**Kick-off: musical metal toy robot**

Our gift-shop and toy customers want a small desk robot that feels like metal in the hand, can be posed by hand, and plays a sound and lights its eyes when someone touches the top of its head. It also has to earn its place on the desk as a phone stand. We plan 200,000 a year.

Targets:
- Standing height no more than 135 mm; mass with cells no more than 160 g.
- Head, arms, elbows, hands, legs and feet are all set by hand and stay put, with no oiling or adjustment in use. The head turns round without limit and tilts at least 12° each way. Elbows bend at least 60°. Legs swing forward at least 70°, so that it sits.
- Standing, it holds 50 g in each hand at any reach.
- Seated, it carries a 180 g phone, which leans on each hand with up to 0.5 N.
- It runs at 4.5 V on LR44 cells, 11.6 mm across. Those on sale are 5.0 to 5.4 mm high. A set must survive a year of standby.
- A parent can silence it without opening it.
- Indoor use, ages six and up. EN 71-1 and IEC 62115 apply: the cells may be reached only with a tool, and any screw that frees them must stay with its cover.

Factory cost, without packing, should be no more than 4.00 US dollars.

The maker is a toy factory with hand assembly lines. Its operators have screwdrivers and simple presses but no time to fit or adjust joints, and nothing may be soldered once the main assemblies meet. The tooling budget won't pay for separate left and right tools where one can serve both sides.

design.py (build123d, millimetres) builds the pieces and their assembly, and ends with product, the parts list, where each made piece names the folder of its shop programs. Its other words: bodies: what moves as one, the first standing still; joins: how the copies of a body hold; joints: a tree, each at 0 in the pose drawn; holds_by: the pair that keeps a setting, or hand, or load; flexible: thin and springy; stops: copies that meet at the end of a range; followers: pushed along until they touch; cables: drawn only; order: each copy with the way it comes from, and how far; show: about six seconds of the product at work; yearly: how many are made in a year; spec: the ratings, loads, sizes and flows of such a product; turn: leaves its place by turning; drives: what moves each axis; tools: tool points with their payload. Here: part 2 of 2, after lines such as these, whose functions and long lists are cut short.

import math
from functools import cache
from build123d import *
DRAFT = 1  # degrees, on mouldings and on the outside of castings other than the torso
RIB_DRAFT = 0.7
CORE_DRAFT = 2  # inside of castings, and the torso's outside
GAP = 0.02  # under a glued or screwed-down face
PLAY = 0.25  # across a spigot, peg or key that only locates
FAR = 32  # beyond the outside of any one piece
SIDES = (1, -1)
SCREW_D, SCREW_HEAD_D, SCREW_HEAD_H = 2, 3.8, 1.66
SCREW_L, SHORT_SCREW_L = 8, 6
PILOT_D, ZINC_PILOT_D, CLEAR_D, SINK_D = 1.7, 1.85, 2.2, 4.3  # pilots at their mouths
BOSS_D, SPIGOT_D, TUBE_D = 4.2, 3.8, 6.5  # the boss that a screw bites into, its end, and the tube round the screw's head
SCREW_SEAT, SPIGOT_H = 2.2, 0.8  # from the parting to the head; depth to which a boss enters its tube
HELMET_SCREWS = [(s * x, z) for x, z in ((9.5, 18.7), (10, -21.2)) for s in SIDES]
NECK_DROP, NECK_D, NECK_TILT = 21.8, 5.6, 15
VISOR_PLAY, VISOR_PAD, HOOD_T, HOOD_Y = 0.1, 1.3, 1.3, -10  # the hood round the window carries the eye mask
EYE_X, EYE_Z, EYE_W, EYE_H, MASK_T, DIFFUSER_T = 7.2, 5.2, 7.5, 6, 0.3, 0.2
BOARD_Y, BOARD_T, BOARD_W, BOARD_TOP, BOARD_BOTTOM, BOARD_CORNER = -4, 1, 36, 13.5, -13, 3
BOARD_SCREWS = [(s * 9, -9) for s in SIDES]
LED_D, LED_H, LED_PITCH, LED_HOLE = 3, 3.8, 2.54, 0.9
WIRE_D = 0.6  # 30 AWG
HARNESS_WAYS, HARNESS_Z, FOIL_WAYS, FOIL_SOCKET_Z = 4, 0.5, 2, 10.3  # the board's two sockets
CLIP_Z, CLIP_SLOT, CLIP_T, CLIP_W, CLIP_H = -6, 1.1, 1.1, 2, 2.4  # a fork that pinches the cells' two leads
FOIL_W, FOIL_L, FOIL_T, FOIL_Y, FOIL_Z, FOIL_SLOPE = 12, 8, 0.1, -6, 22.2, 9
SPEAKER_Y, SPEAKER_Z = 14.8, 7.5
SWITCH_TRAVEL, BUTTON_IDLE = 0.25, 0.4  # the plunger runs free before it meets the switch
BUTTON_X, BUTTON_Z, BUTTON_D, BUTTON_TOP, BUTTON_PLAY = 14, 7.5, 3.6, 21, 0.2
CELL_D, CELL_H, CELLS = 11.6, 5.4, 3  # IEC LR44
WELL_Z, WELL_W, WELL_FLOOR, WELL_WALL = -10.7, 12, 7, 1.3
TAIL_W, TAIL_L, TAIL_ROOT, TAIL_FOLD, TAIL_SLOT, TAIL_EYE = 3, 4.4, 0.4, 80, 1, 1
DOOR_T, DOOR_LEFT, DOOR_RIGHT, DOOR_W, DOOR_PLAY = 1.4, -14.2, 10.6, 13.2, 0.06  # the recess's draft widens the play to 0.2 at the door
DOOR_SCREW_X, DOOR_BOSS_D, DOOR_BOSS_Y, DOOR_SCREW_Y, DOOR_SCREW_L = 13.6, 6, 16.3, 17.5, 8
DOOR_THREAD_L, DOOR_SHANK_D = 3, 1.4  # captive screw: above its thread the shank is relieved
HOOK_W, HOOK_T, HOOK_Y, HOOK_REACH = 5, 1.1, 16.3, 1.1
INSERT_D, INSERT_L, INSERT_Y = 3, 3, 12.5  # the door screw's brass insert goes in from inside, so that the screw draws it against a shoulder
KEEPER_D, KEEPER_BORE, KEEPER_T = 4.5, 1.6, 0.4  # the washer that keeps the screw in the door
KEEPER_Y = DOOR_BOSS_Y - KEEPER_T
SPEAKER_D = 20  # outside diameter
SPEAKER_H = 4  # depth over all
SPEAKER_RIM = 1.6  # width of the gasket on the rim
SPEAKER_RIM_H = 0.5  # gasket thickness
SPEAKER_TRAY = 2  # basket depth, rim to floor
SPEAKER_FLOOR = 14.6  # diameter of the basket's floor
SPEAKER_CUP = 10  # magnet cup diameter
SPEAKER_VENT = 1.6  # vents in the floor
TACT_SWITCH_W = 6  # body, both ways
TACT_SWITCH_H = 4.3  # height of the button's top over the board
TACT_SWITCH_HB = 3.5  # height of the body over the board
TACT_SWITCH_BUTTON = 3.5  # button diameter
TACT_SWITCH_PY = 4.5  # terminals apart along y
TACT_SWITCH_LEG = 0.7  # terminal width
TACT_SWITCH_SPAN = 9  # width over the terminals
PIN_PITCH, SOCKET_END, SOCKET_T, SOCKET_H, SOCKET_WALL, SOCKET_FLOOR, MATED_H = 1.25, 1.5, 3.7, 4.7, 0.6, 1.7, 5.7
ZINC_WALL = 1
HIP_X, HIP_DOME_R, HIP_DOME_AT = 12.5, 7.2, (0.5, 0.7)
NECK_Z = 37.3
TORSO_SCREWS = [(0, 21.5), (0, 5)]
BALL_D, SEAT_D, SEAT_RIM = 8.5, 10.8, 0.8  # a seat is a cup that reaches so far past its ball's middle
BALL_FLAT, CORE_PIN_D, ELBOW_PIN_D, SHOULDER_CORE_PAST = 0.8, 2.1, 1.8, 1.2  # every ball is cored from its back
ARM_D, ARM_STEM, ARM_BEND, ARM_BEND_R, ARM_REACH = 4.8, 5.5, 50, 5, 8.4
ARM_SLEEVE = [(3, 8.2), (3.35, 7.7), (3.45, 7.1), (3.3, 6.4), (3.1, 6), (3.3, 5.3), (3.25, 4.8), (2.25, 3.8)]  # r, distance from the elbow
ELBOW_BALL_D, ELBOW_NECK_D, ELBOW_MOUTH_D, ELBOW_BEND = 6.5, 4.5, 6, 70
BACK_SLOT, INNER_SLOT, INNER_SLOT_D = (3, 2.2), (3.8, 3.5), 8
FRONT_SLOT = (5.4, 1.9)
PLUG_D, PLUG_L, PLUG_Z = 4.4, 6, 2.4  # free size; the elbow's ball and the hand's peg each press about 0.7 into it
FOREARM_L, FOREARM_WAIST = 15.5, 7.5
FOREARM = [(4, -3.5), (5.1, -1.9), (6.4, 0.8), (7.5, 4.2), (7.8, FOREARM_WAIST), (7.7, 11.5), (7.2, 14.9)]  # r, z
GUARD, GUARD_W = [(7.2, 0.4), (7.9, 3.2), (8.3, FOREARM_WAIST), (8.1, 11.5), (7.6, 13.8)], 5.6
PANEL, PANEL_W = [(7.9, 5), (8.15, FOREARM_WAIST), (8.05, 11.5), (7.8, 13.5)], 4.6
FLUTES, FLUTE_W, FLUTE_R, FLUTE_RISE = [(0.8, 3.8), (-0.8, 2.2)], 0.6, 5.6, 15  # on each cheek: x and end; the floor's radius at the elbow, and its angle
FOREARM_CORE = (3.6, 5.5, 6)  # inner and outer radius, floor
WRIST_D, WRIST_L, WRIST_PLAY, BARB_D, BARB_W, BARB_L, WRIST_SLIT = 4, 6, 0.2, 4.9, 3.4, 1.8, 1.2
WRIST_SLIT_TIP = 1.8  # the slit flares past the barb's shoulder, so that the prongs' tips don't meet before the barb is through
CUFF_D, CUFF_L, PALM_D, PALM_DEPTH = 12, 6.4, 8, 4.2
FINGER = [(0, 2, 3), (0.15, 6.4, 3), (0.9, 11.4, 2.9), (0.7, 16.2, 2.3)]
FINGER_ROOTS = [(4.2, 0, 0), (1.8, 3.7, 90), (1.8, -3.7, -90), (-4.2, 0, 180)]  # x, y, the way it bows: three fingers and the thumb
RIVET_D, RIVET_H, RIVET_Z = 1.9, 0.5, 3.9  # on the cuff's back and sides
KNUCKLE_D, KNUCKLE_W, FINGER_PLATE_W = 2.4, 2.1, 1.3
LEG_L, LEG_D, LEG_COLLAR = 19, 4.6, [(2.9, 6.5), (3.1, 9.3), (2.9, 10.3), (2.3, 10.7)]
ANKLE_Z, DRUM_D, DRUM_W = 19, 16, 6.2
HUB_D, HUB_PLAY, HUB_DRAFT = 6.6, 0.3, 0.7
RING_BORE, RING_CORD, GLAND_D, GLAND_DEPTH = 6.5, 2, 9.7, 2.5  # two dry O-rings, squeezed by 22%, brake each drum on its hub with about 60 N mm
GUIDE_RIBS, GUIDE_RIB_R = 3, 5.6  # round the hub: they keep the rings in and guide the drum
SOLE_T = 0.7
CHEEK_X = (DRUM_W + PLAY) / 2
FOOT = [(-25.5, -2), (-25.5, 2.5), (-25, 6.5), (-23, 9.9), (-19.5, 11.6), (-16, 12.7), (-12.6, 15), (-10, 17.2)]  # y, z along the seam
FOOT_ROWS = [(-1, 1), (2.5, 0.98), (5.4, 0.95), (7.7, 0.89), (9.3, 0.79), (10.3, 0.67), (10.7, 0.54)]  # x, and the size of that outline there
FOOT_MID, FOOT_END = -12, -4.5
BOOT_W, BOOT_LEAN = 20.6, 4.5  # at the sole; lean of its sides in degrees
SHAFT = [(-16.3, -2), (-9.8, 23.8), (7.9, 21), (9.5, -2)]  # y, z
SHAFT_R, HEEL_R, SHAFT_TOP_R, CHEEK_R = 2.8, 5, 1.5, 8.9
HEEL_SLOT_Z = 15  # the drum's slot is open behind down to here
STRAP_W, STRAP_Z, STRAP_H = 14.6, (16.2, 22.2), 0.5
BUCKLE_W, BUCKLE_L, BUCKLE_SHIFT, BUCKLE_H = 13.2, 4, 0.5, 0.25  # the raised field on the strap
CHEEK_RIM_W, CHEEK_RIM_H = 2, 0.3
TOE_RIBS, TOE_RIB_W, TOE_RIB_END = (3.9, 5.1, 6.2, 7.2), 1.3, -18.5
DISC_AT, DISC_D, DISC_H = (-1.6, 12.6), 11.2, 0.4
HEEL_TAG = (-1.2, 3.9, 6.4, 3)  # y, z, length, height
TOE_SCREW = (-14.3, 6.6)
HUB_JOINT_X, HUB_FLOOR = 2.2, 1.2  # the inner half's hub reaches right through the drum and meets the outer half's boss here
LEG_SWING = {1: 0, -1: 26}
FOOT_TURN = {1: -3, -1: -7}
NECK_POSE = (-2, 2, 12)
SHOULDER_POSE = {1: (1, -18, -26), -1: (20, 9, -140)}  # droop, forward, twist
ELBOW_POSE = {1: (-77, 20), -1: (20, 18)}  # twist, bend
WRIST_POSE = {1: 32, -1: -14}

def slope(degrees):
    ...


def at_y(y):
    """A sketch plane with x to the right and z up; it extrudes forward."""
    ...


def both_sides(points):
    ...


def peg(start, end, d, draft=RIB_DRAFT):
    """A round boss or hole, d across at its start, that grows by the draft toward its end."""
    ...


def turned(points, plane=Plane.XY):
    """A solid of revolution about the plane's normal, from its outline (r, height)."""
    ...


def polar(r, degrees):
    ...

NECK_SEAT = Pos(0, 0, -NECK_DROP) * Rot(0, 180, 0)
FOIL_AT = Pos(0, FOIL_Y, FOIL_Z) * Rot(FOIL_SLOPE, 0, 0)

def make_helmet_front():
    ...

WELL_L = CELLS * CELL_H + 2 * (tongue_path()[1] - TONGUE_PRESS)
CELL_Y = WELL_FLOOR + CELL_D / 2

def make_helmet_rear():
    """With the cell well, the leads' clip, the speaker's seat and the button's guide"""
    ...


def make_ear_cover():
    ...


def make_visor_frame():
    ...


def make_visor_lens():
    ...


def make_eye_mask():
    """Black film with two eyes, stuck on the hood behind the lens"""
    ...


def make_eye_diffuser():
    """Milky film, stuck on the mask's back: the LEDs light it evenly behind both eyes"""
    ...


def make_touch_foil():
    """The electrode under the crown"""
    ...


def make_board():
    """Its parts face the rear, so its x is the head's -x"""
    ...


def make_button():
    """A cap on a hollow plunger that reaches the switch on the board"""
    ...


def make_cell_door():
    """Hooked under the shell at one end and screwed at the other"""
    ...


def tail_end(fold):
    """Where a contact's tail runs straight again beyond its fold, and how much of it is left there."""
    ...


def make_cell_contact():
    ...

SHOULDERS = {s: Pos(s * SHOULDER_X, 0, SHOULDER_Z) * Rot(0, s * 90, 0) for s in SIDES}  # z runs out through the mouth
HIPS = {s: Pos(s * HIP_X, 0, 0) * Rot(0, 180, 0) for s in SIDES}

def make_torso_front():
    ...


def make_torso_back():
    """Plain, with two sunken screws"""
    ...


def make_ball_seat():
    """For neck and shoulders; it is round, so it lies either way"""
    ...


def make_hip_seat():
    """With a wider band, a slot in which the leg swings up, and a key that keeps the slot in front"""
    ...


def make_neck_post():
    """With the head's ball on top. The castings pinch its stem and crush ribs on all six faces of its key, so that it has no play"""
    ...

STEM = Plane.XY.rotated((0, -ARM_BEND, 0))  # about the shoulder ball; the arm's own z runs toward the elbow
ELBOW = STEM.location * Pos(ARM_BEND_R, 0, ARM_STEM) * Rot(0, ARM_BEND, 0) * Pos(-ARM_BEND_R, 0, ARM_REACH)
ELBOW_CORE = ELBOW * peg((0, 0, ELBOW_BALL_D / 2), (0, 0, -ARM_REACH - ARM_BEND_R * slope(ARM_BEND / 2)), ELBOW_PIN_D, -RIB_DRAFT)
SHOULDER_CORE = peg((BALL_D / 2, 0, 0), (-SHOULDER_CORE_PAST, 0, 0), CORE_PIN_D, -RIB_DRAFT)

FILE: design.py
def make_upper_arm():
    with BuildPart() as arm:
        Sphere(BALL_D / 2, rotation=(0, 0, 90))
        with BuildSketch(STEM):
            with Locations(Rot(0, 0, 90)):
                Circle(ARM_D / 2)
        stem = extrude(amount=ARM_STEM, mode=Mode.PRIVATE)
        add(stem)
        revolve(stem.faces().sort_by(Axis(STEM.origin, STEM.z_dir))[-1], Axis(STEM.from_local_coords((ARM_BEND_R, 0, ARM_STEM)), (0, 1, 0)), ARM_BEND)
        outline = [(0, ARM_REACH), (ARM_D / 2, ARM_REACH), *ARM_SLEEVE, (ELBOW_NECK_D / 2, 0), (0, 0)]
        add(ELBOW * Rot(0, 0, 90) * turned([(r, -z) for r, z in outline]))
        with Locations(ELBOW):
            Sphere(ELBOW_BALL_D / 2, rotation=(0, 0, 90))
        split(bisect_by=Plane.YZ.offset(BALL_D / 2 - BALL_FLAT), keep=Keep.BOTTOM)
        add([SHOULDER_CORE, ELBOW_CORE], mode=Mode.SUBTRACT)
    return arm.part


def barrel(points, floor):
    with BuildPart() as solid:
        with BuildSketch(Plane.XZ):
            with BuildLine():
                Spline(points)
                Polyline(points[-1], (points[-1][0] - 0.5, floor), (0, floor), (0, points[0][1]), points[0])
            make_face()
        revolve(axis=Axis.Z)
    return solid.part.rotate(Axis.Z, 90)


def elbow_scoop():
    """The room that the upper arm sweeps as the elbow bends toward +x."""
    (r0, z0), (r1, z1) = ARM_SLEEVE[-1], (ARM_SLEEVE[2][0], ARM_SLEEVE[-2][1])
    outline = [(r0 + 0.1, 1), (r0 + 0.1, z0 - 0.1), (r1 + 0.1, z1 - 0.1), (r1 + 0.1, FAR / 2)]
    with BuildPart() as scoop:
        with BuildSketch(Plane.YZ):
            Polygon(*both_sides([(r, -z) for r, z in outline]), align=None)
        revolve(axis=Axis((0, 0, 0), (0, -1, 0)), revolution_arc=ELBOW_BEND)
        add(turned([(0, -1), *((r + 0.03, 0.03 - z) for r, z in outline), (0, -FAR / 2)]).rotate(Axis.Y, -ELBOW_BEND))
    return scoop.part


def jaw_slot(width, end, x0, x1):
    """A slot with a round end, from the elbow's end of the forearm."""
    with BuildPart() as slot:
        with BuildSketch(Plane.YZ.offset(x0)):
            with BuildLine():
                side = width / 2 + (end - FOREARM[0][1]) * slope(RIB_DRAFT)
                ThreePointArc((-width / 2, end - width / 2), (0, end), (width / 2, end - width / 2))
                Polyline((width / 2, end - width / 2), (side, FOREARM[0][1] - 1), (-side, FOREARM[0][1] - 1), (-width / 2, end - width / 2))
            make_face()
        extrude(amount=x1 - x0)
    return slot.part


def jaw_slots():
    """The inner one parts the wall round the ball and the plug's end, and stays under the skin."""
    under_skin = peg((0, 0, FOREARM_L), (0, 0, FOREARM[0][1] - 1), INNER_SLOT_D)
    return [jaw_slot(*FRONT_SLOT, 0, FAR / 3), jaw_slot(*BACK_SLOT, -FAR / 3, 0), jaw_slot(*INNER_SLOT, -FAR / 3, FAR / 3) & under_skin]


WRIST_BORE_Z = FOREARM_L - WRIST_L


def make_forearm():
    inner, outer, floor = FOREARM_CORE
    with BuildPart() as forearm:
        add(barrel(FOREARM, FOREARM_L))
        for points, width, way in ((GUARD, GUARD_W, -1), (PANEL, PANEL_W, 1)):
            strip = Solid.make_box(FAR, width, FAR, Plane((min(way, 0) * FAR, -width / 2, -FAR / 2)))
            add(barrel(points, points[-1][1] + 0.2) & strip)
        for s in SIDES:
            for x, end in FLUTES:
                with BuildSketch(Plane.YZ.offset(x - FLUTE_W / 2)):
                    Polygon(*[(s * (FLUTE_R + z * slope(FLUTE_RISE) + out), z) for out, z in ((0, -2), (2, -2), (2, end), (0, end))][::s], align=None)
                extrude(amount=FLUTE_W, mode=Mode.SUBTRACT)
        # sockets for the elbow's ball and the hand's peg
        Sphere(ELBOW_BALL_D / 2, rotation=(0, 0, 90), mode=Mode.SUBTRACT)
        mouth, tip, bore = ELBOW_MOUTH_D / 2, FOREARM[0][1], (WRIST_D + WRIST_PLAY) / 2
        add(turned([(0, tip), (ELBOW_BALL_D / 2 + 0.05, tip), (mouth, -1.6), (mouth, -1), (BARB_D / 2 + 0.25, 1), (BARB_D / 2 + 0.15, WRIST_BORE_Z), (bore, WRIST_BORE_Z),
                    (bore + 0.06, FOREARM_L - 0.5), (bore + 0.4, FOREARM_L), (0, FOREARM_L)]).rotate(Axis.Z, 90), mode=Mode.SUBTRACT)
        add(elbow_scoop(), mode=Mode.SUBTRACT)
        for slot in jaw_slots():
            add(slot, mode=Mode.SUBTRACT)
        add(turned([(inner, FOREARM_L), (inner + 0.15, floor), (outer - 0.15, floor), (outer, FOREARM_L)]), mode=Mode.SUBTRACT)
    return forearm.part


def make_arm_plug():
    """Soft, 70 Shore A, between the elbow's ball and the hand's peg: it presses each on its ledge with about 10 N, and so brakes both"""
    with BuildPart() as plug:
        with BuildSketch():
            Circle(PLUG_D / 2)
        extrude(amount=PLUG_L, taper=RIB_DRAFT)
    return plug.part


def finger():
    """One finger, bowed toward +x: two jointed lengths with armour on their backs, a knuckle and a round tip."""
    (x1, z1, d1), (x2, z2, d2), (x3, z3, d3) = FINGER[1:]
    with BuildPart() as one:
        for x, z, d in FINGER:
            with BuildSketch(Plane.XY.offset(z)):
                with Locations((x, 0)):
                    Circle(d / 2)
        loft(ruled=True)
        with Locations((x3, 0, z3)):
            Sphere(d3 / 2, arc_size1=0)
        with Locations((x2 + d2 / 2 - 0.35, 0, z2)):
            Cylinder(KNUCKLE_D / 2, KNUCKLE_W, rotation=(90, 0, 0))
        with BuildSketch(Plane.XZ):
            Polygon((x1, z1 - 2.5), (x1 + d1 / 2 + 0.3, z1 - 1.5), (x1 + d1 / 2 + 0.4, z1 + 0.3), (x1, z1 + 0.6), align=None)
            Polygon((x1 + 0.5, z1 + 1), (x1 + d1 / 2 + 0.45, z1 + 1.3), (x2 + d2 / 2 + 0.25, z2 - 1.6), (x2, z2 - 1.3), align=None)
            Polygon((x2, z2 + 1.4), (x2 + d2 / 2 + 0.3, z2 + 1.6), (x3 + d3 / 2 + 0.4, z3 - 1.3), (x3, z3 - 1), align=None)
        extrude(amount=FINGER_PLATE_W / 2, both=True)
    return one.part


def make_hand():
    r, peg_end = CUFF_D / 2, -WRIST_L - WRIST_PLAY
    with BuildPart() as hand:
        add(turned([(0, CUFF_L - PALM_DEPTH), (PALM_D / 2 - 1.4, CUFF_L - PALM_DEPTH), (PALM_D / 2 - 0.2, CUFF_L - 2.4), (PALM_D / 2, CUFF_L), (r - 0.7, CUFF_L), (r - 0.35, CUFF_L - 0.4),
                    (r - 0.2, 2.6), (r, 2.3), (r, 0.4), (r - 0.3, 0.15), (WRIST_D / 2 + 0.8, 0), (WRIST_D / 2, 0),
                    (WRIST_D / 2, peg_end), (BARB_D / 2, peg_end), (BARB_D / 2, peg_end - 0.4), (WRIST_D / 2 - 0.3, peg_end - BARB_L), (0, peg_end - BARB_L)]).rotate(Axis.Z, 45))
        with BuildSketch(Plane.XZ):  # the peg is split, so that its barb snaps in
            Polygon(*both_sides([(WRIST_SLIT_TIP / 2, peg_end - BARB_L), (WRIST_SLIT / 2, peg_end), (WRIST_SLIT / 2, -1)]), align=None)
        extrude(amount=r, both=True, mode=Mode.SUBTRACT)
        with Locations(*[(0, s * (BARB_W + CUFF_D) / 2, -WRIST_L / 2) for s in SIDES]):  # flats, so that the closed prongs pass the bore
            Box(CUFF_D, CUFF_D, WRIST_L, align=(Align.CENTER, Align.CENTER, Align.MAX), mode=Mode.SUBTRACT)
        add([Pos(x, y, 0) * Rot(0, 0, way) * finger() for x, y, way in FINGER_ROOTS])
        with Locations(*[(*polar(r - 0.2 + RIVET_H - RIVET_D / 2, turn), RIVET_Z) for turn in (0, 100, -100)]):
            Sphere(RIVET_D / 2)
    return hand.part


# ---------------------------------------------------------------- Leg and boot

LEG_CORE = peg((0, 0, LEG_L + BALL_D / 2), (0, 0, DRUM_D / 2 - 1), CORE_PIN_D, -RIB_DRAFT)


def make_leg_link():
    with BuildPart() as leg:
        rim = DRUM_D / 2 - DRUM_W / 2 * slope(DRAFT)
        add(turned([(0, -DRUM_W / 2), (rim, -DRUM_W / 2), (DRUM_D / 2, 0), (rim, DRUM_W / 2), (0, DRUM_W / 2)], Plane.YZ))
        add(turned([(0, LEG_COLLAR[0][1]), *LEG_COLLAR, (LEG_D / 2, LEG_L), (0, LEG_L)]))
        with Locations((0, 0, LEG_L)):
            Sphere(BALL_D / 2)
        split(bisect_by=Plane.XY.offset(LEG_L + BALL_D / 2 - BALL_FLAT), keep=Keep.BOTTOM)
        add(LEG_CORE, mode=Mode.SUBTRACT)
        for s in SIDES:  # a gland in each face; the web between them turns on the boot's hub
            gland = [(0, DRUM_W / 2 - GLAND_DEPTH), (GLAND_D / 2, DRUM_W / 2 - GLAND_DEPTH), (GLAND_D / 2, DRUM_W / 2 - 0.4), (GLAND_D / 2 + 0.3, DRUM_W / 2), (0, DRUM_W / 2)]
            add(turned([(r, s * x) for r, x in gland], Plane.YZ), mode=Mode.SUBTRACT)
        add([peg((0, 0, 0), (s * DRUM_W, 0, 0), HUB_D + HUB_PLAY, DRAFT) for s in SIDES], mode=Mode.SUBTRACT)
    return leg.part


def foot_section(x, size, inset=0.0):
    length, height = FOOT_MID - FOOT[0][0], FOOT[4][1]
    points = [(x, FOOT_MID + (y - FOOT_MID) * (0.35 + 0.65 * size - inset / length), z * (size - inset / height) if z > 0 else z) for y, z in FOOT]
    heel = Wire.make_polygon([points[-1], (x, FOOT_END - 2 * inset, FOOT[0][1]), points[0]], close=False)
    return Wire([Edge.make_spline(points, parameters=list(range(len(points)))), *heel.edges()])


def boot_side(inset):
    return Plane((BOOT_W / 2 - inset, 0, 0), x_dir=(0, 1, 0), z_dir=(1, 0, slope(BOOT_LEAN)))


@cache
def boot_body(inset=0.0):
    """The +x half of a boot: foot, shaft and the cheek over the ankle."""
    width = FOOT_ROWS[-1][0]
    with BuildPart() as shaft:
        with BuildSketch(Plane.YZ.offset(-1)):
            Polygon(*reversed(SHAFT), align=None)
            if inset:
                offset(amount=-inset, kind=Kind.INTERSECTION)
        extrude(amount=BOOT_W, taper=CORE_DRAFT)
        split(bisect_by=boot_side(inset), keep=Keep.BOTTOM)
        upright = shaft.faces().sort_by(Axis.X)[-1].edges().sort_by(Axis.Y)
        fillet(upright[-1], HEEL_R - inset)
        fillet(upright[0], SHAFT_R - inset)
        fillet([e for e in shaft.faces().sort_by(Axis.Z)[-1].edges() if e.center().X > 0], SHAFT_TOP_R - inset)
    with BuildPart() as cheek:
        with Locations((0, 0, ANKLE_Z)):
            Sphere(CHEEK_R - inset, rotation=(0, 90, 0))
        split(bisect_by=Plane.YZ.offset(CHEEK_X - inset))
    with BuildPart() as half:
        add(Solid.make_loft([foot_section(x * (1 - inset / width), size, inset) for x, size in FOOT_ROWS]))
        add([shaft.part, cheek.part])
        split(bisect_by=Plane((0, 0, inset * SOLE_T / ZINC_WALL), z_dir=(-slope(CORE_DRAFT if inset else DRAFT), 0, 1)))
    return half.part


def along_x(places, x0, x1, d, draft=1.5):
    return [peg((x0, y, z), (x1, y, z), d, draft) for y, z in places]


def toe_rib(x):
    (x0, size0), (x1, size1) = next(pair for pair in zip(FOOT_ROWS, FOOT_ROWS[1:]) if pair[1][0] > x)
    rib = Solid.extrude(Face(foot_section(1, size0 + (size1 - size0) * (x - x0) / (x1 - x0))), (x + TOE_RIB_W - 1, 0, 0))
    return rib.split(at_y(TOE_RIB_END)).split(Plane.XY.offset(0.8))


def cheek_rim():
    """The raised edge of the cheek, beside the drum."""
    with BuildPart() as rim:
        with Locations((0, 0, ANKLE_Z)):
            Sphere(CHEEK_R + CHEEK_RIM_H, rotation=(0, 90, 0))
        split(bisect_by=Plane.YZ.offset(CHEEK_X))
        split(bisect_by=Plane.YZ.offset(CHEEK_X + CHEEK_RIM_W), keep=Keep.BOTTOM)
    return rim.part


def drum_room():
    with BuildPart() as room:
        add(along_x([(0, ANKLE_Z)], CHEEK_X, -2, DRUM_D + 0.4, CORE_DRAFT))
        with Locations((0, DRUM_D / 4, HEEL_SLOT_Z)):
            Box(2 * CHEEK_X, DRUM_D / 2, DRUM_D, align=(Align.CENTER, Align.MIN, Align.MIN))
    return room.part


BOOT_SCREWS = [(HUB_FLOOR - HUB_JOINT_X, 0, ANKLE_Z), (SCREW_SEAT, *TOE_SCREW)]  # where their heads bear in an inner half


def boot_half(outer):
    """The outer half takes the screws' threads; the inner half has their heads, and the hub."""
    ankle, toe = [(0, ANKLE_Z)], [TOE_SCREW]
    with BuildPart() as room:
        add(boot_body(ZINC_WALL))
        add(along_x(toe, -2, FAR / 2, BOSS_D - 0.2 if outer else TUBE_D - 0.3), mode=Mode.SUBTRACT)
        add(along_x(ankle, CHEEK_X, FAR / 2, BOSS_D if outer else HUB_D + 0.2), mode=Mode.SUBTRACT)
        with BuildSketch(Plane.YZ.offset(CHEEK_X)):
            with Locations((0, ANKLE_Z)):
                with PolarLocations(1, GUIDE_RIBS, -90):
                    Rectangle(GUIDE_RIB_R - 1, 0.8, align=(Align.MIN, Align.CENTER))
        extrude(amount=FAR / 4, taper=-1.5, mode=Mode.SUBTRACT)
    (y0, z0), (y1, z1) = SHAFT[:2]
    shin = Plane((0, y0 + (y1 - y0) * (sum(STRAP_Z) / 2 - z0) / (z1 - z0), sum(STRAP_Z) / 2), x_dir=(1, 0, 0), z_dir=(0, z0 - z1, y1 - y0))
    shin = Plane(shin.location * Rot(0, CORE_DRAFT, 0))
    with BuildPart() as half:
        add(boot_body())
        add([toe_rib(x) for x in TOE_RIBS])
        with BuildSketch(shin.offset(-0.6)):
            RectangleRounded(STRAP_W, STRAP_Z[1] - STRAP_Z[0], 0.6)
        extrude(amount=0.6 + STRAP_H)
        with BuildSketch(shin):
            with Locations((0, BUCKLE_SHIFT)):
                RectangleRounded(BUCKLE_W, BUCKLE_L, 0.4)
        extrude(amount=STRAP_H + BUCKLE_H)
        add(cheek_rim())
        if outer:
            side = boot_side(0)
            with BuildSketch(side.offset(-0.5)):
                with Locations(DISC_AT):
                    Circle(DISC_D / 2)
                with Locations(HEEL_TAG[:2]):
                    RectangleRounded(*HEEL_TAG[2:], 0.5)
            extrude(amount=0.5 + DISC_H, taper=10)
        split(bisect_by=Plane.YZ)
        add(room.part, mode=Mode.SUBTRACT)
        add(drum_room(), mode=Mode.SUBTRACT)
        if outer:
            add(along_x(ankle, CHEEK_X + 0.3, HUB_JOINT_X, SPIGOT_D, -CORE_DRAFT) + along_x(toe, 0, -SPIGOT_H, SPIGOT_D, -CORE_DRAFT))
            for place, start, (seat_x, _, _) in zip((ankle, toe), (HUB_JOINT_X, -SPIGOT_H), BOOT_SCREWS):
                add(along_x(place, start, SHORT_SCREW_L - seat_x + 0.7, ZINC_PILOT_D, -DRAFT), mode=Mode.SUBTRACT)
        else:
            r, taper = HUB_D / 2, DRUM_W / 2 * slope(HUB_DRAFT)
            add(Pos(0, 0, ANKLE_Z) * turned([(0, CHEEK_X + 0.3), (r + taper, CHEEK_X + 0.3), (r - taper, 0.4 - DRUM_W / 2), (r - 0.4, -DRUM_W / 2), (0, -DRUM_W / 2)], Plane.YZ))
            add(along_x(ankle, -HUB_JOINT_X, -DRUM_W, SPIGOT_D + PLAY, CORE_DRAFT) + along_x(toe, SPIGOT_H, -1, SPIGOT_D + PLAY, CORE_DRAFT), mode=Mode.SUBTRACT)
            for seat_x, *place in BOOT_SCREWS:
                add(along_x([place], seat_x, FAR / 2, SINK_D, DRAFT) + along_x([place], seat_x - 2, seat_x, CLEAR_D, CORE_DRAFT), mode=Mode.SUBTRACT)
    return half.part


def make_left_boot_outer():
    return boot_half(True)


def make_right_boot_inner():
    return boot_half(False)


def make_right_boot_outer():
    return mirror(make_left_boot_outer(), Plane.YZ)


def make_left_boot_inner():
    return mirror(make_right_boot_inner(), Plane.YZ)


# ---------------------------------------------------------------- Bought pieces

def make_screw(length):
    r = SCREW_D / 2
    return turned([(0, -length), (0.2, -length), (r, 1.6 - length), (r, 0), (SCREW_HEAD_D / 2, 0), (SCREW_HEAD_D / 2, 0.96), (1.3, SCREW_HEAD_H), (0, SCREW_HEAD_H)])


def make_door_screw():
    r = SCREW_D / 2
    shank, thread = DOOR_SHANK_D / 2, DOOR_THREAD_L - DOOR_SCREW_L
    return turned([(0, -DOOR_SCREW_L), (0.75, -DOOR_SCREW_L), (r, 0.24 - DOOR_SCREW_L), (r, thread), (shank, thread), (shank, 0), (2, 0), (2, 0.72), (1.2, 1.6), (0, 1.6)])


def make_door_insert():
    return turned([(SCREW_D / 2, 0), (INSERT_D / 2, 0), (INSERT_D / 2, -INSERT_L), (SCREW_D / 2, -INSERT_L)])


def make_screw_keeper():
    """The screw's thread is wound through it once; it then lies loose on the relieved shank."""
    return turned([(KEEPER_BORE / 2, 0), (KEEPER_D / 2, 0), (KEEPER_D / 2, KEEPER_T), (KEEPER_BORE / 2, KEEPER_T)])


def make_ankle_ring():
    with BuildPart() as ring:
        Torus((RING_BORE + RING_CORD) / 2, RING_CORD / 2)
    return ring.part


def make_cell():
    """IEC LR44: the can is plus, the raised cap on top is minus."""
    r = CELL_D / 2
    return turned([(0, 0), (r - 0.3, 0), (r, 0.3), (r, CELL_H - 0.6), (r - 0.4, CELL_H - 0.2), (r - 1, CELL_H - 0.2), (r - 1.1, CELL_H), (0, CELL_H)])


def make_speaker_basket():
    a, b, g = SPEAKER_D / 2 - SPEAKER_RIM - 0.8, SPEAKER_FLOOR / 2, -SPEAKER_RIM_H
    with BuildPart() as basket:
        with BuildSketch(Plane.XZ):  # 0.5 mm sheet, pressed to a tray with a flat rim
            with BuildLine():
                Polyline((0, -SPEAKER_TRAY), (b, -SPEAKER_TRAY), (a, g), (SPEAKER_D / 2, g), (SPEAKER_D / 2, g - 0.5), (a + 0.5, g - 0.5), (b + 0.4, -SPEAKER_TRAY - 0.5), (0, -SPEAKER_TRAY - 0.5), close=True)
            make_face()
        revolve(axis=Axis.Z)
        with PolarLocations((SPEAKER_CUP + SPEAKER_FLOOR) / 4, 6):
            Cylinder(SPEAKER_VENT / 2, 100, mode=Mode.SUBTRACT)
        with Locations((0, 0, -SPEAKER_H)):
            Cylinder(SPEAKER_CUP / 2, SPEAKER_H - SPEAKER_TRAY, align=(Align.CENTER, Align.CENTER, Align.MIN))  # the magnet in its cup
        fillet(basket.edges().group_by(Axis.Z)[0], 0.5)
    return basket.part


def make_speaker_cone():
    a, g, c = SPEAKER_D / 2 - SPEAKER_RIM, -SPEAKER_RIM_H, SPEAKER_CUP * 0.36
    roll, low = 0.07 * SPEAKER_D, -SPEAKER_TRAY + 0.6
    with BuildPart() as cone:
        with BuildSketch(Plane.XZ):  # rim, roll, cone and dome: one curve drawn twice, 0.25 mm apart
            with BuildLine():
                for up in (0, 0.25):
                    Line((a - 0.02, g + up), (a - 0.8, g + up))
                    ThreePointArc((a - 0.8, g + up), (a - 0.8 - roll / 2, g + up + 0.1 * roll), (a - 0.8 - roll, g + up))
                    Line((a - 0.8 - roll, g + up), (c, low + up))
                    ThreePointArc((c, low + up), (c / 2, low + up + 0.19 * c), (0, low + up + 0.25 * c))
                Line((a - 0.02, g), (a - 0.02, g + 0.25))
                Line((0, low + 0.25 * c), (0, low + 0.25 * c + 0.25))
            make_face()
        revolve(axis=Axis.Z)
    return cone.part


def make_speaker_gasket():
    with BuildPart() as gasket:
        Cylinder(SPEAKER_D / 2, SPEAKER_RIM_H, align=(Align.CENTER, Align.CENTER, Align.MAX))
        Cylinder(SPEAKER_D / 2 - SPEAKER_RIM, SPEAKER_RIM_H, align=(Align.CENTER, Align.CENTER, Align.MAX), mode=Mode.SUBTRACT)
    return gasket.part


def make_speaker_terminals():
    wide = (SPEAKER_FLOOR - SPEAKER_CUP) / 2 - 0.6
    with BuildPart() as terminals:
        with Locations((0, -(SPEAKER_FLOOR + SPEAKER_CUP) / 4, -SPEAKER_TRAY - 0.5)):
            Box(SPEAKER_CUP * 0.38, wide, 0.6, align=(Align.CENTER, Align.CENTER, Align.MAX))
        with Locations((-SPEAKER_CUP * 0.1, -(SPEAKER_FLOOR + SPEAKER_CUP) / 4, -SPEAKER_TRAY - 1.1), (SPEAKER_CUP * 0.1, -(SPEAKER_FLOOR + SPEAKER_CUP) / 4, -SPEAKER_TRAY - 1.1)):
            Cylinder(min(wide, SPEAKER_CUP * 0.2) * 0.4, 0.2, align=(Align.CENTER, Align.CENTER, Align.MAX))  # solder
    return terminals.part


def make_tact_switch_body():
    side = TACT_SWITCH_W / 2
    leg = [(side - 0.3, 1), (side - 0.3, 1.3), (side + 0.7, 1.3), (side + 0.7, 0.3), (TACT_SWITCH_SPAN / 2, 0.3), (TACT_SWITCH_SPAN / 2, 0), (side + 0.4, 0), (side + 0.4, 1)]
    with BuildPart() as body:
        with Locations((0, 0, (TACT_SWITCH_HB - 0.4) / 2)):
            Box(TACT_SWITCH_W, TACT_SWITCH_W, TACT_SWITCH_HB - 0.4)
        with Locations((0, 0, TACT_SWITCH_HB - 0.2)):
            Box(TACT_SWITCH_W - 0.3, TACT_SWITCH_W - 0.3, 0.4)  # the steel cover
        with Locations(*[(s * 0.38 * TACT_SWITCH_W, t * 0.38 * TACT_SWITCH_W, TACT_SWITCH_HB + 0.1) for s in (-1, 1) for t in (-1, 1)]):
            Cylinder(0.07 * TACT_SWITCH_W, 0.2)  # the pegs that rivet it on
        with Locations((0, 0, TACT_SWITCH_HB)):
            Cylinder(TACT_SWITCH_BUTTON / 2 + 0.1, 2.6, mode=Mode.SUBTRACT)
        for y in (-TACT_SWITCH_PY / 2, TACT_SWITCH_PY / 2):
            with BuildSketch(Plane.XZ.offset(y)):
                with BuildLine():
                    Polyline(*leg, close=True)
                make_face()
                mirror(about=Plane.YZ)
            extrude(amount=TACT_SWITCH_LEG / 2, both=True)
    return body.part


def make_tact_switch_button():
    with BuildPart() as button:
        with Locations((0, 0, TACT_SWITCH_HB - 0.8)):
            Cylinder(TACT_SWITCH_BUTTON / 2, TACT_SWITCH_H - TACT_SWITCH_HB + 0.8, align=(Align.CENTER, Align.CENTER, Align.MIN))
        chamfer(button.faces().sort_by(Axis.Z)[-1].edges(), 0.15)
    return button.part


def plug_outline(ways, grow):
    """With the rib that keys it."""
    width, depth = (ways - 1) * PIN_PITCH + 2 * (SOCKET_END - SOCKET_WALL), SOCKET_T - 2 * SOCKET_WALL
    with BuildSketch() as outline:
        Rectangle(width + 2 * grow, depth + 2 * grow)
        Rectangle(PIN_PITCH + 2 * grow, SOCKET_T / 2 + grow, align=(Align.CENTER, Align.MIN))
    return outline.sketch


def make_socket(ways):
    with BuildPart() as socket:
        Box((ways - 1) * PIN_PITCH + 2 * SOCKET_END, SOCKET_T, SOCKET_H, align=(Align.CENTER, Align.CENTER, Align.MIN))
        Box((ways - 1) * PIN_PITCH + 4.2 * SOCKET_END, SOCKET_T / 2, SOCKET_FLOOR / 2, align=(Align.CENTER, Align.MAX, Align.MIN))  # its solder lugs
        extrude(Plane.XY.offset(SOCKET_FLOOR) * plug_outline(ways, -GAP), SOCKET_H, mode=Mode.SUBTRACT)  # it grips the plug
    return socket.part


def make_plug(ways):
    with BuildPart() as plug:
        extrude(Plane.XY.offset(SOCKET_FLOOR) * plug_outline(ways, 0), MATED_H - SOCKET_FLOOR)
        with Locations((0, 0, MATED_H)):
            Box((ways - 1) * PIN_PITCH + 2 * SOCKET_END, SOCKET_T - 2 * SOCKET_WALL, SOCKET_WALL, align=(Align.CENTER, Align.CENTER, Align.MAX))
    return plug.part


def make_led():
    with BuildPart() as led:
        Cylinder(LED_D / 2, LED_H, align=(Align.CENTER, Align.CENTER, Align.MIN))
        fillet(led.edges().sort_by(Axis.Z)[-1], 0.3)
        Cylinder(LED_D / 2 + 0.4, 1, align=(Align.CENTER, Align.CENTER, Align.MIN))
        with GridLocations(LED_PITCH, 0, 2, 1):
            Box(0.5, 0.5, BOARD_T + 1, align=(Align.CENTER, Align.CENTER, Align.MAX))
    return led.part


# ---------------------------------------------------------------- The pose

HIP_Z = {s: ANKLE_Z + LEG_L * math.cos(math.radians(LEG_SWING[s])) for s in SIDES}
TORSO_LEAN = math.degrees(math.asin((HIP_Z[1] - HIP_Z[-1]) / (2 * HIP_X)))
TORSO = Pos(0, 0, (HIP_Z[1] + HIP_Z[-1]) / 2) * Rot(0, -TORSO_LEAN, 0)
NECK = TORSO * Pos(0, 0, NECK_Z)
HEAD = NECK * Rot(*NECK_POSE) * Pos(0, 0, NECK_DROP)
LEGS = {s: Pos((TORSO * HIPS[s]).position) * Rot(0, 0, FOOT_TURN[s]) * Rot(LEG_SWING[s], 0, 0) * Pos(0, 0, -LEG_L) for s in SIDES}
BOOTS = {s: LEGS[s] * Rot(-LEG_SWING[s], 0, 0) * Pos(0, 0, -ANKLE_Z) for s in SIDES}
ARMS = {s: TORSO * SHOULDERS[s] * Rot(*SHOULDER_POSE[s]) * Rot(0, ARM_BEND, 0) for s in SIDES}
FOREARMS = {s: ARMS[s] * ELBOW * Rot(0, 0, ELBOW_POSE[s][0]) * Rot(0, ELBOW_POSE[s][1], 0) for s in SIDES}
HANDS = {s: FOREARMS[s] * Pos(0, 0, FOREARM_L + WRIST_PLAY) * Rot(0, 0, WRIST_POSE[s]) for s in SIDES}


def facing(at, way, x=(1, 0, 0)):
    """The place of a piece whose z points that way."""
    return Plane(at, x_dir=x, z_dir=way).location


BACK, FORWARD = (0, 1, 0), (0, -1, 0)
BOARD_AT = HEAD * facing((0, BOARD_Y, 0), BACK, (-1, 0, 0))
SWITCH_AT = BOARD_AT * Pos(-BUTTON_X, BUTTON_Z, BOARD_T) * Rot(0, 0, 90)
SPEAKER_AT = HEAD * facing((0, SPEAKER_Y, SPEAKER_Z), BACK, (-1, 0, 0))
CONTACTS_AT = {s: HEAD * facing((s * WELL_L / 2, WELL_FLOOR, WELL_Z), (-s, 0, 0), BACK) for s in SIDES}
SOCKETS_AT = {ways: BOARD_AT * Pos(0, z, BOARD_T) for ways, z in ((HARNESS_WAYS, HARNESS_Z), (FOIL_WAYS, FOIL_SOCKET_Z))}

if __name__ == "__main__":
    ear_cover, upper_arm, forearm, hand, leg_link = make_ear_cover(), make_upper_arm(), make_forearm(), make_hand(), make_leg_link()

    ball_seat, hip_seat, arm_plug, cell_contact = make_ball_seat(), make_hip_seat(), make_arm_plug(), make_cell_contact()
    screw, short_screw, ankle_ring, cell, led = make_screw(SCREW_L), make_screw(SHORT_SCREW_L), make_ankle_ring(), make_cell(), make_led()
    assembly = Compound(children=[
        TORSO * make_torso_front(),  # Torso front-1
        TORSO * make_torso_back(),  # Torso back-1
        NECK * make_neck_post(),  # Neck post-1
        *[at * ball_seat for at in (TORSO * SHOULDERS[1], TORSO * SHOULDERS[-1], HEAD * NECK_SEAT)],  # Ball seat
        *[TORSO * HIPS[s] * hip_seat for s in SIDES],  # Hip seat
        *[TORSO * facing((x, SCREW_SEAT, z), BACK) * screw for x, z in TORSO_SCREWS],  # Torso screw
        HEAD * make_helmet_front(),  # Helmet front-1
        HEAD * make_helmet_rear(),  # Helmet rear-1
        *[HEAD * facing((x, SCREW_SEAT, z), BACK) * screw for x, z in HELMET_SCREWS],  # Helmet screw
        *[HEAD * Rot(0, 0, turn) * ear_cover for turn in (0, 180)],  # Ear cover
        HEAD * make_visor_frame(),  # Visor frame-1
        HEAD * make_visor_lens(),  # Visor lens-1
        HEAD * facing((0, HOOD_Y + MASK_T, EYE_Z), FORWARD) * make_eye_mask(),  # Eye mask-1
        HEAD * facing((0, HOOD_Y + MASK_T + DIFFUSER_T, EYE_Z), FORWARD) * make_eye_diffuser(),  # Eye diffuser-1
        HEAD * FOIL_AT * Pos(0, 0, -FOIL_T) * make_touch_foil(),  # Touch foil-1
        BOARD_AT * make_board(),  # Board-1
        *[BOARD_AT * Pos(x, z, BOARD_T) * short_screw for x, z in BOARD_SCREWS],  # Board screw
        *[HEAD * facing((s * EYE_X, BOARD_Y, EYE_Z), FORWARD) * led for s in SIDES],  # Eye LED
        SOCKETS_AT[HARNESS_WAYS] * make_socket(HARNESS_WAYS),  # Harness socket-1
        SOCKETS_AT[HARNESS_WAYS] * make_plug(HARNESS_WAYS),  # Harness plug-1
        SOCKETS_AT[FOIL_WAYS] * make_socket(FOIL_WAYS),  # Foil socket-1
        SOCKETS_AT[FOIL_WAYS] * make_plug(FOIL_WAYS),  # Foil plug-1
        SWITCH_AT * make_tact_switch_body(),  # Switch body-1
        SWITCH_AT * make_tact_switch_button(),  # Switch key-1
        SWITCH_AT * Pos(0, 0, TACT_SWITCH_H + BUTTON_IDLE) * make_button(),  # Button-1
        SPEAKER_AT * make_speaker_basket(),  # Speaker basket-1
        SPEAKER_AT * make_speaker_cone(),  # Speaker cone-1
        SPEAKER_AT * make_speaker_gasket(),  # Speaker gasket-1
        SPEAKER_AT * make_speaker_terminals(),  # Speaker terminals-1
        *[CONTACTS_AT[s] * cell_contact for s in SIDES],  # Cell contact
        *[HEAD * facing(((CELLS / 2 - k) * CELL_H, CELL_Y, WELL_Z), (-1, 0, 0), BACK) * cell for k in range(CELLS)],  # Cell
        HEAD * make_cell_door(),  # Cell door-1
        HEAD * facing((DOOR_SCREW_X, INSERT_Y, WELL_Z), BACK) * make_door_insert(),  # Door insert-1
        HEAD * facing((DOOR_SCREW_X, KEEPER_Y, WELL_Z), BACK) * make_screw_keeper(),  # Screw keeper-1
        HEAD * facing((DOOR_SCREW_X, DOOR_SCREW_Y, WELL_Z), BACK) * make_door_screw(),  # Door screw-1
        *[ARMS[s] * upper_arm for s in SIDES],  # Upper arm
        *[FOREARMS[s] * forearm for s in SIDES],  # Forearm
        *[FOREARMS[s] * Pos(0, 0, PLUG_Z) * arm_plug for s in SIDES],  # Arm plug
        *[HANDS[s] * hand for s in SIDES],  # Hand
        *[LEGS[s] * leg_link for s in SIDES],  # Leg link
        *[LEGS[s] * facing((t * s * (DRUM_W - GLAND_DEPTH) / 2, 0, 0), (1, 0, 0), BACK) * ankle_ring for s in SIDES for t in SIDES],  # Ankle ring
        BOOTS[1] * make_left_boot_outer(),  # Left boot outer-1
        BOOTS[1] * make_left_boot_inner(),  # Left boot inner-1
        BOOTS[-1] * make_right_boot_outer(),  # Right boot outer-1
        BOOTS[-1] * make_right_boot_inner(),  # Right boot inner-1
        *[BOOTS[s] * facing((-s * x, y, z), (-s, 0, 0), BACK) * short_screw for s in SIDES for x, y, z in BOOT_SCREWS],  # Boot screw
    ])


# ---------------------------------------------------------------- The product

def point(frame, *at):
    return [round(v, 3) for v in (frame * Pos(*at)).position]


def way(frame, *along):
    return [round(v, 4) for v in (frame * Pos(*along)).position - frame.position]


def copies(name, *numbers):
    return [f"{name}-{k}" for k in numbers]


def put(names, frame, along, travel):
    return {"put": [names] if isinstance(names, str) else names, "from": way(frame, *along), "travel": travel}


def made(name, material, finish, **more):
    return {name: {"folder": name.lower().replace(" ", "_"), "material": material, "finish": finish, **more}}


def wire(finish, *through):
    return {"d": WIRE_D, "finish": finish, "through": [["head", point(HEAD, *at), way(HEAD, *heading)] for at, heading in through]}


def pin(ways, k):
    """Where a wire enters way k of a plug, counted from 1 as on the board."""
    return point(HEAD.inverse() * SOCKETS_AT[ways], (k - (ways + 1) / 2) * PIN_PITCH, 0, MATED_H)


def loop(s, points):
    return [((s * x, y, z), (s * dx, dy, dz)) for (x, y, z), (dx, dy, dz) in points]


# Slack, 35 mm a wire or more, so that a finger reaches the socket between the open shells. It lies between board and speaker, clear of the rim
CELL_LOOP = [((3.4, 2.8, -10.7), (-1, 0, 0)), ((WIRE_D / 2, 4.4, CLIP_Z - CLIP_W / 2), (0, 0, 1)), ((WIRE_D / 2, 4.4, CLIP_Z + CLIP_W / 2), (0, 0, 1)),
             ((6.5, 5, 2), (0, 0, 1)), ((6.5, 5.5, 7), (0, 0, 1)), ((4.5, 6, 9.2), (-1, 0, 0)), ((2.4, 6, 7), (0, 0, -1)), ((2, 5.5, 3), (0, 0, -1))]
SPEAKER_LOOP = [((0.7, 5, 3), (0, 0, 1)), ((1.4, 4.8, 7.5), (0, 0, 1)), ((2, 4.8, 13), (0, 0, 1)), ((2, 6.9, 15.3), (0, 1, 0)), ((1.6, 9, 13), (0, 0, -1)), ((1.2, 9, 4), (0, 0, -1))]
ORANGE, WHITE, BLACK = "#e8560f", "#f2f2ee plastic", "#1c1c1e plastic"
NAME, NUMBER = {1: "left", -1: "right"}, {1: 1, -1: 2}
SWITCH = "tactile switch 6 x 6 x 4.3, surface mount, 1.6 N"
SPEAKER = "small loudspeaker 20 x 4, 32 ohm, 0.25 W"
SPEAKER_PARTS = [f"Speaker {part}-1" for part in ("basket", "cone", "gasket", "terminals")]
SPEAKER_TAG = (SPEAKER_Y - SPEAKER_TRAY - 1.3, SPEAKER_Z - (SPEAKER_FLOOR + SPEAKER_CUP) / 4)
TAIL_HOLES = {s: point(HEAD.inverse() * CONTACTS_AT[s] * tail_end(TAIL_FOLD)[0], 1.5 * TAIL_EYE - tail_end(TAIL_FOLD)[1], 0, 0) for s in SIDES}

# Counted from the pose. From upright: 15 degrees round the neck, 30 round a shoulder, 0 to 70 at an elbow, 80 forward and 36 back at a hip
# Every ball twists all round, but a hip's twist and inward lean end where the boots meet, and the right hip, swung back, leans out less until it is brought forward.
NECK_RANGE = {"tilt": [-NECK_TILT + NECK_POSE[0], NECK_TILT + NECK_POSE[0]], "lean": [-NECK_TILT + NECK_POSE[1], NECK_TILT + NECK_POSE[1]], "turn": [-180, 180]}
SHOULDER_RANGE = {1: {"tilt": [-25, 27], "lean": [-45, 13], "turn": [-180, 180]}, -1: {"tilt": [-10, 50], "lean": [-15, 34], "turn": [-180, 180]}}
ELBOW_RANGE = {s: {"tilt": sorted([s * ELBOW_POSE[s][1], s * (ELBOW_POSE[s][1] - ELBOW_BEND)]), "lean": [-4, 4], "turn": [-180, 180]} for s in SIDES}
HIP_RANGE = {1: {"tilt": [-36, 80], "lean": [-5, 32], "turn": [-13, 180]}, -1: {"tilt": [-10, 106], "lean": [-14, 5], "turn": [-23, 19]}}
ANKLE_RANGE = (-38, 96)  # from upright, until the leg's collar meets an end of the slot


def limb_joints(s):
    side, k = NAME[s], NUMBER[s]
    boot = f"{side.capitalize()} boot inner-1"
    return [
        {"name": f"{side} shoulder", "type": "ball", "on": "torso", "moves": f"{side} upper arm", "at": point(ARMS[s]), "axis": way(TORSO, s, 0, 0),
         "range": SHOULDER_RANGE[s], "after": {f"{side} elbow.tilt": s * ELBOW_POSE[s][1]}, "holds_by": [f"Ball seat-{k}", f"Upper arm-{k}"]},
        {"name": f"{side} elbow", "type": "ball", "on": f"{side} upper arm", "moves": f"{side} forearm", "at": point(FOREARMS[s]), "axis": way(ARMS[s] * ELBOW, 0, 0, 1),
         "range": ELBOW_RANGE[s], "holds_by": [f"Arm plug-{k}", f"Upper arm-{k}"]},
        {"name": f"{side} wrist", "type": "hinge", "on": f"{side} forearm", "moves": f"{side} hand", "at": point(HANDS[s]), "axis": way(HANDS[s], 0, 0, 1),
         "holds_by": [f"Arm plug-{k}", f"Hand-{k}"]},  # the cuff lies flat on the forearm, so it only twists
        {"name": f"{side} hip", "type": "ball", "on": "torso", "moves": f"{side} leg", "at": point(TORSO * HIPS[s]), "axis": way(TORSO, 0, 0, 1),
         "range": HIP_RANGE[s], "after": {f"{side} shoulder.lean": SHOULDER_RANGE[s]["lean"][s > 0]}, "holds_by": [f"Hip seat-{k}", f"Leg link-{k}"], "lifted": True},
        {"name": f"{side} ankle", "type": "hinge", "on": f"{side} leg", "moves": f"{side} boot", "at": point(LEGS[s]), "axis": way(LEGS[s], 1, 0, 0),
         "range": [LEG_SWING[s] + end for end in ANKLE_RANGE], "holds_by": [f"Ankle ring-{2 * k - 1}", boot], "lifted": True},
    ]


def limb_groups(s):
    side, k = NAME[s], NUMBER[s]
    boot = f"{side.capitalize()} boot"
    return [
        {"group": f"{side} arm", "steps": [{"put": [f"Forearm-{k}"]}, put(f"Hand-{k}", HANDS[s], (0, 0, 1), 12),
                                           *(put(f"{name}-{k}", FOREARMS[s], (0, 0, -1), 14) for name in ("Arm plug", "Upper arm")),
                                           put(f"Ball seat-{k}", TORSO * SHOULDERS[s], (0, 0, -1), 8)]},
        {"group": f"{side} drum", "steps": [{"put": [f"Leg link-{k}"]}, put(f"Ankle ring-{2 * k - 1}", LEGS[s], (s, 0, 0), 6), put(f"Ankle ring-{2 * k}", LEGS[s], (-s, 0, 0), 6)]},
        {"group": f"{side} leg", "steps": [{"put": [f"{boot} inner-1"]}, put(f"@{side} drum", BOOTS[s], (s, 0, 0), 12), put(f"{boot} outer-1", BOOTS[s], (s, 0, 0), 12),
                                           put(copies("Boot screw", 2 * k - 1, 2 * k), BOOTS[s], (-s, 0, 0), 20), put(f"Hip seat-{k}", TORSO, (0, 0, 1), 8)]},
    ]


product = {
    "name": "Musical metal toy robot",
    "yearly": 200000,
    "pieces": {
        **made("Torso front", "zinc", f"{ORANGE} paint"),
        **made("Torso back", "zinc", f"{ORANGE} paint"),
        **made("Left boot outer", "zinc", f"{ORANGE} paint"),
        **made("Left boot inner", "zinc", f"{ORANGE} paint"),
        **made("Right boot outer", "zinc", f"{ORANGE} paint"),
        **made("Right boot inner", "zinc", f"{ORANGE} paint"),
        **made("Helmet front", "ABS", WHITE),
        **made("Helmet rear", "ABS", WHITE),
        **made("Cell door", "ABS", WHITE),
        **made("Button", "ABS", WHITE),
        **made("Ear cover", "ABS", f"{ORANGE} plastic"),
        **made("Visor frame", "ABS", "#b9bcc2 paint"),
        **made("Visor lens", "PC", "#0c0d0e smoked plastic"),
        **made("Eye mask", "PET", BLACK),
        **made("Eye diffuser", "PET", "translucent white plastic"),
        **made("Touch foil", "copper", "copper"),
        **made("Board", "FR4", "green"),
        **made("Cell contact", "spring steel", "nickel", flexible=True, set=True),
        **made("Neck post", "acetal (POM)", f"{ORANGE} plastic"),
        **made("Ball seat", "TPU", "#d8d6cf plastic"),
        **made("Hip seat", "TPU", "#d8d6cf plastic"),
        **made("Arm plug", "TPU", "#d8d6cf plastic"),
        **made("Upper arm", "acetal (POM)", BLACK),
        **made("Forearm", "ABS", WHITE),
        **made("Hand", "acetal (POM)", BLACK),
        **made("Leg link", "acetal (POM)", BLACK),
        "Torso screw": {"bought": f"TAPPING {SCREW_D}x{SCREW_L}"},
        "Helmet screw": {"bought": f"TAPPING {SCREW_D}x{SCREW_L}"},
        "Boot screw": {"bought": f"TAPPING {SCREW_D}x{SHORT_SCREW_L}"},
        "Board screw": {"bought": f"TAPPING {SCREW_D}x{SHORT_SCREW_L}"},
        "Door screw": {"bought": f"captive pan head screw M{SCREW_D}x{DOOR_SCREW_L}, cross recess, thread {DOOR_THREAD_L} long", "material": "steel", "finish": "zinc steel", "grams": 0.25,
                       "threads": [{"male": True, "d": SCREW_D, "pitch": 0.4, "from": [0, 0, DOOR_THREAD_L - DOOR_SCREW_L], "to": [0, 0, -DOOR_SCREW_L]}]},
        "Door insert": {"bought": f"INSERT M{SCREW_D}x{INSERT_L}"},
        "Screw keeper": {"bought": f"retaining washer for M{SCREW_D}, {KEEPER_D} x {KEEPER_T}", "material": "pa6", "finish": "white plastic", "grams": 0.01, "flexible": True},
        "Ankle ring": {"bought": f"ORING {RING_BORE}x{RING_CORD}"},  # a brake, not a seal
        "Cell": {"bought": "alkaline button cell LR44, 1.5 V", "material": "steel", "finish": "nickel", "grams": 1.95},
        "Speaker basket": {"bought": SPEAKER, "material": "zinc steel", "finish": "zinc steel", "grams": 2.4},
        "Speaker cone": {"bought": SPEAKER, "material": "paper or polyester film", "finish": "black", "grams": 0.08, "flexible": True},
        "Speaker gasket": {"bought": SPEAKER, "material": "grey board", "finish": "grey", "grams": 0.04},
        "Speaker terminals": {"bought": SPEAKER, "material": "epoxy board with solder pads", "finish": "green", "grams": 0.01},
        "Eye LED": {"bought": "LED 3 mm, flat top, 120 degrees, blue, 20 mA", "material": "epoxy", "finish": "clear", "grams": 0.1},
        **{f"{name} {part}": {"bought": f"keyed wire-to-board {part}, {PIN_PITCH} mm pitch, {ways} ways, 1 A", "material": "pa6", "finish": "white plastic", "grams": grams * ways}
           for name, ways in (("Harness", HARNESS_WAYS), ("Foil", FOIL_WAYS)) for part, grams in (("socket", 0.04), ("plug", 0.02))},
        "Switch body": {"bought": SWITCH, "material": "pa6", "finish": "black plastic", "grams": 0.25},
        "Switch key": {"bought": SWITCH, "material": "pom", "finish": "grey plastic", "grams": 0.025},
    },
    "bodies": {
        "torso": ["Torso front-1", "Torso back-1"],
        "head": [*copies("Helmet screw", 1, 2, 3, 4), *copies("Cell", 1, 2, 3), "Ball seat-3", *SPEAKER_PARTS,
                 *(f"{name}-{k}" for name in ("Ear cover", "Board screw", "Eye LED", "Cell contact") for k in (1, 2)),
                 *(f"{name}-1" for name in ("Helmet front", "Helmet rear", "Visor frame", "Visor lens", "Eye mask", "Eye diffuser", "Touch foil", "Board", "Switch body",
                                            "Harness socket", "Harness plug", "Foil socket", "Foil plug", "Cell door", "Door insert", "Screw keeper", "Door screw"))],
        "button": ["Button-1"],
        "switch key": ["Switch key-1"],
        **{f"{NAME[s]} {body}": [f"{piece}-{NUMBER[s]}" for piece in pieces] for s in SIDES
           for body, pieces in (("upper arm", ["Upper arm"]), ("forearm", ["Forearm", "Arm plug"]), ("hand", ["Hand"]))},
        "left leg": ["Leg link-1", *copies("Ankle ring", 1, 2)],
        "right leg": ["Leg link-2", *copies("Ankle ring", 3, 4)],
        "left boot": ["Left boot outer-1", "Left boot inner-1", *copies("Boot screw", 1, 2)],
        "right boot": ["Right boot outer-1", "Right boot inner-1", *copies("Boot screw", 3, 4)],
    },
    "joins": [
        ["Visor frame-1", "Helmet front-1", "glue"], ["Speaker gasket-1", "Helmet rear-1", "glue"],
        *([name, "Helmet front-1", "glue"] for name in ("Eye mask-1", "Touch foil-1")), ["Eye diffuser-1", "Eye mask-1", "glue"],  # all three are self-adhesive
        *(["Neck post-1", f"Torso {half}-1", "press"] for half in ("front", "back")),
        *([name, "Helmet rear-1", "press"] for name in copies("Ear cover", 1, 2)),
        *([f"{name} plug-1", f"{name} socket-1", "press"] for name in ("Harness", "Foil")),
        ["Door insert-1", "Helmet rear-1", "press"],
        *([name, "Board-1", "solder"] for name in ("Switch body-1", "Harness socket-1", "Foil socket-1", *copies("Eye LED", 1, 2))),
        *([name, "Helmet rear-1", "stake"] for name in copies("Cell contact", 1, 2)),
        *([f"{piece}-{k}", f"Forearm-{k}", "snap"] for piece in ("Upper arm", "Hand") for k in (1, 2)),  # snapped in, yet they still turn there
    ],
    "joints": [
        {"name": "neck", "type": "ball", "on": "torso", "moves": "head", "at": point(NECK), "axis": way(TORSO, 0, 0, 1),
         "range": NECK_RANGE, "holds_by": ["Ball seat-3", "Neck post-1"]},
        *limb_joints(1), *limb_joints(-1),
        {"name": "button", "type": "slide", "on": "head", "moves": "button", "at": point(SWITCH_AT, 0, 0, TACT_SWITCH_H), "axis": way(HEAD, *FORWARD),
         "range": [0, BUTTON_IDLE + SWITCH_TRAVEL], "holds_by": "hand"},  # the switch's dome pushes it back, and it then lies free over its idle travel
        {"name": "switch", "type": "slide", "on": "head", "moves": "switch key", "at": point(SWITCH_AT, 0, 0, TACT_SWITCH_H), "axis": way(HEAD, *FORWARD),
         "range": [0, SWITCH_TRAVEL], "holds_by": ["Switch body-1", "Switch key-1"]},
    ],
    "followers": [{"joint": "switch", "between": ["Switch key-1", "Button-1"], "toward": -1}],
    "stops": [{"joint": "button", "at": 0, "between": ["Button-1", "Helmet rear-1"]},
              {"joint": "switch", "at": SWITCH_TRAVEL, "between": ["Switch key-1", "Switch body-1"]}],
    # One rail: 4.5 V from three LR44 cells, about 70 mA while a sound plays and 125 mA at its peaks. Red and black take it from the contacts to the board,
    # where a diode guards against reversed cells. A touch chip reads the foil (yellow). The voice chip reads that and the switch, lights both LEDs,
    # drives the speaker (white) through a transistor, and sleeps in between: no switch breaks the rail.
    # The rear shell's four leads end in one keyed plug and the foil's in another, so that nothing is soldered between the shells.
    "cables": [
        *(wire(f"{colour} plastic", (TAIL_HOLES[s], FORWARD), *loop(s, CELL_LOOP), (pin(HARNESS_WAYS, k), FORWARD)) for s, k, colour in ((1, 1, "red"), (-1, 4, "black"))),
        *(wire("white plastic", (pin(HARNESS_WAYS, k), BACK), *loop(s, SPEAKER_LOOP), ((s, *SPEAKER_TAG), BACK)) for s, k in ((1, 2), (-1, 3))),
        wire("yellow plastic", (pin(FOIL_WAYS, 2), BACK), ((0, 4.8, 12.6), (0, 0, 1)), ((0, 0.5, 18), (0, -1, 0.5)), (point(FOIL_AT, 0, 2, -FOIL_T), (0, -0.3, 1))),
    ],
    "order": [
        {"group": "board", "steps": [{"put": ["Board-1"]}, put(["Switch body-1", "Switch key-1"], HEAD, BACK, 8), put(["Harness socket-1", "Foil socket-1"], HEAD, BACK, 8),
                                     put(copies("Eye LED", 1, 2), HEAD, FORWARD, 8)]},
        {"group": "face", "steps": [
            {"put": ["Helmet front-1"]}, put("Visor lens-1", HEAD, FORWARD, 15), put("Visor frame-1", HEAD, FORWARD, 15),
            {"put": ["Touch foil-1"], "path": [way(HEAD * FOIL_AT, 0, 0, -1), way(HEAD, 0, 15, 0)]},
            *(put(name, HEAD, BACK, 15) for name in ("Eye mask-1", "Eye diffuser-1", "@board", copies("Board screw", 1, 2), ["Foil plug-1", "Harness plug-1"]))]},  # the harness is plugged in as the shells meet
        {"group": "neck", "steps": [{"put": ["Neck post-1"]}, put("Ball seat-3", HEAD, (0, 0, 1), 8)]},
        {"group": "head", "steps": [
            {"put": ["Helmet rear-1"]}, put("Door insert-1", HEAD, FORWARD, 12), put("Button-1", HEAD, FORWARD, 25), put(SPEAKER_PARTS, HEAD, FORWARD, 25), put(copies("Cell contact", 1, 2), HEAD, BACK, 22),
            *({"put": [f"Ear cover-{NUMBER[s]}"], "path": [way(HEAD, 0, -3, 0), way(HEAD, s * 12, 0, 0)]} for s in SIDES),
            put("@neck", HEAD, FORWARD, 12), put("@face", HEAD, FORWARD, 30), put(copies("Helmet screw", 1, 2, 3, 4), HEAD, BACK, 28)]},
        *limb_groups(1), *limb_groups(-1),
        {"put": ["Torso front-1"]},
        *(put(f"@{NAME[s]} {limb}", TORSO, BACK, 45) for limb in ("leg", "arm") for s in SIDES),
        put("@head", TORSO, BACK, 45),
        put("Torso back-1", TORSO, BACK, 30),
        put(copies("Torso screw", 1, 2), TORSO, BACK, 25),
        *(put(name, HEAD, BACK, 18) for name in copies("Cell", 1, 2, 3)),
        put("Screw keeper-1", HEAD, BACK, 10),
        {**put("Cell door-1", HEAD, (0.2, 1, 0), 15), "turn": {"at": point(HEAD, DOOR_LEFT, HOOK_Y + 2.8, WELL_Z), "axis": way(HEAD, 0, 0, 1), "angle": 25}},
        put("Door screw-1", HEAD, BACK, 12),
    ],
    "show": [
        {"move": {"button": BUTTON_IDLE + SWITCH_TRAVEL}, "seconds": 0.3},
        {"move": {"button": 0}, "light": True, "seconds": 0.4},
        {"move": {"neck.turn": -40, "neck.lean": 6, "right shoulder.turn": 75, "right elbow.tilt": 30, "right wrist": 120}, "seconds": 1.2},
        {"move": {"neck.turn": 30, "neck.lean": 0, "neck.tilt": -8, "right shoulder.turn": 0, "right elbow.tilt": 0, "right wrist": 0,
                  "left shoulder.turn": -90, "left shoulder.tilt": 10, "left elbow.tilt": -40, "left wrist": -180}, "seconds": 1.4},
        {"move": {"neck.turn": 0, "neck.tilt": 0, "left hip.tilt": 45, "left ankle": 45, "right shoulder.turn": 50, "left elbow.tilt": 10}, "seconds": 1.2},
        {"move": {"left hip.tilt": 0, "left ankle": 0, "left shoulder.turn": 0, "left shoulder.tilt": 0, "left elbow.tilt": 0, "left wrist": 0}, "seconds": 1},
        {"move": {"right hip.tilt": -10, "right ankle": -10, "right shoulder.turn": 20}, "seconds": 0.5},
        {"move": {"right hip.tilt": 0, "right ankle": 0, "right shoulder.turn": 0}, "seconds": 0.5},
    ],
    "drives": [],  # it has no motor: every joint is set by hand
    # Standing, it holds a weight of 50 g in each hand. As a phone stand it sits: a phone of 180 g stands on its boots
    # and leans on its hands with up to 0.5 N each, a push that the boots take back, so that nothing slides or tips
    "tools": [{"on": f"Hand-{NUMBER[s]}", "at": point(HANDS[s], 0, 0, FINGER[-1][1]), "payload_kg": 0.05} for s in SIDES],
    "spec": {"size": [None, None, 120], "grams": 144, "volts": 4.5},
}
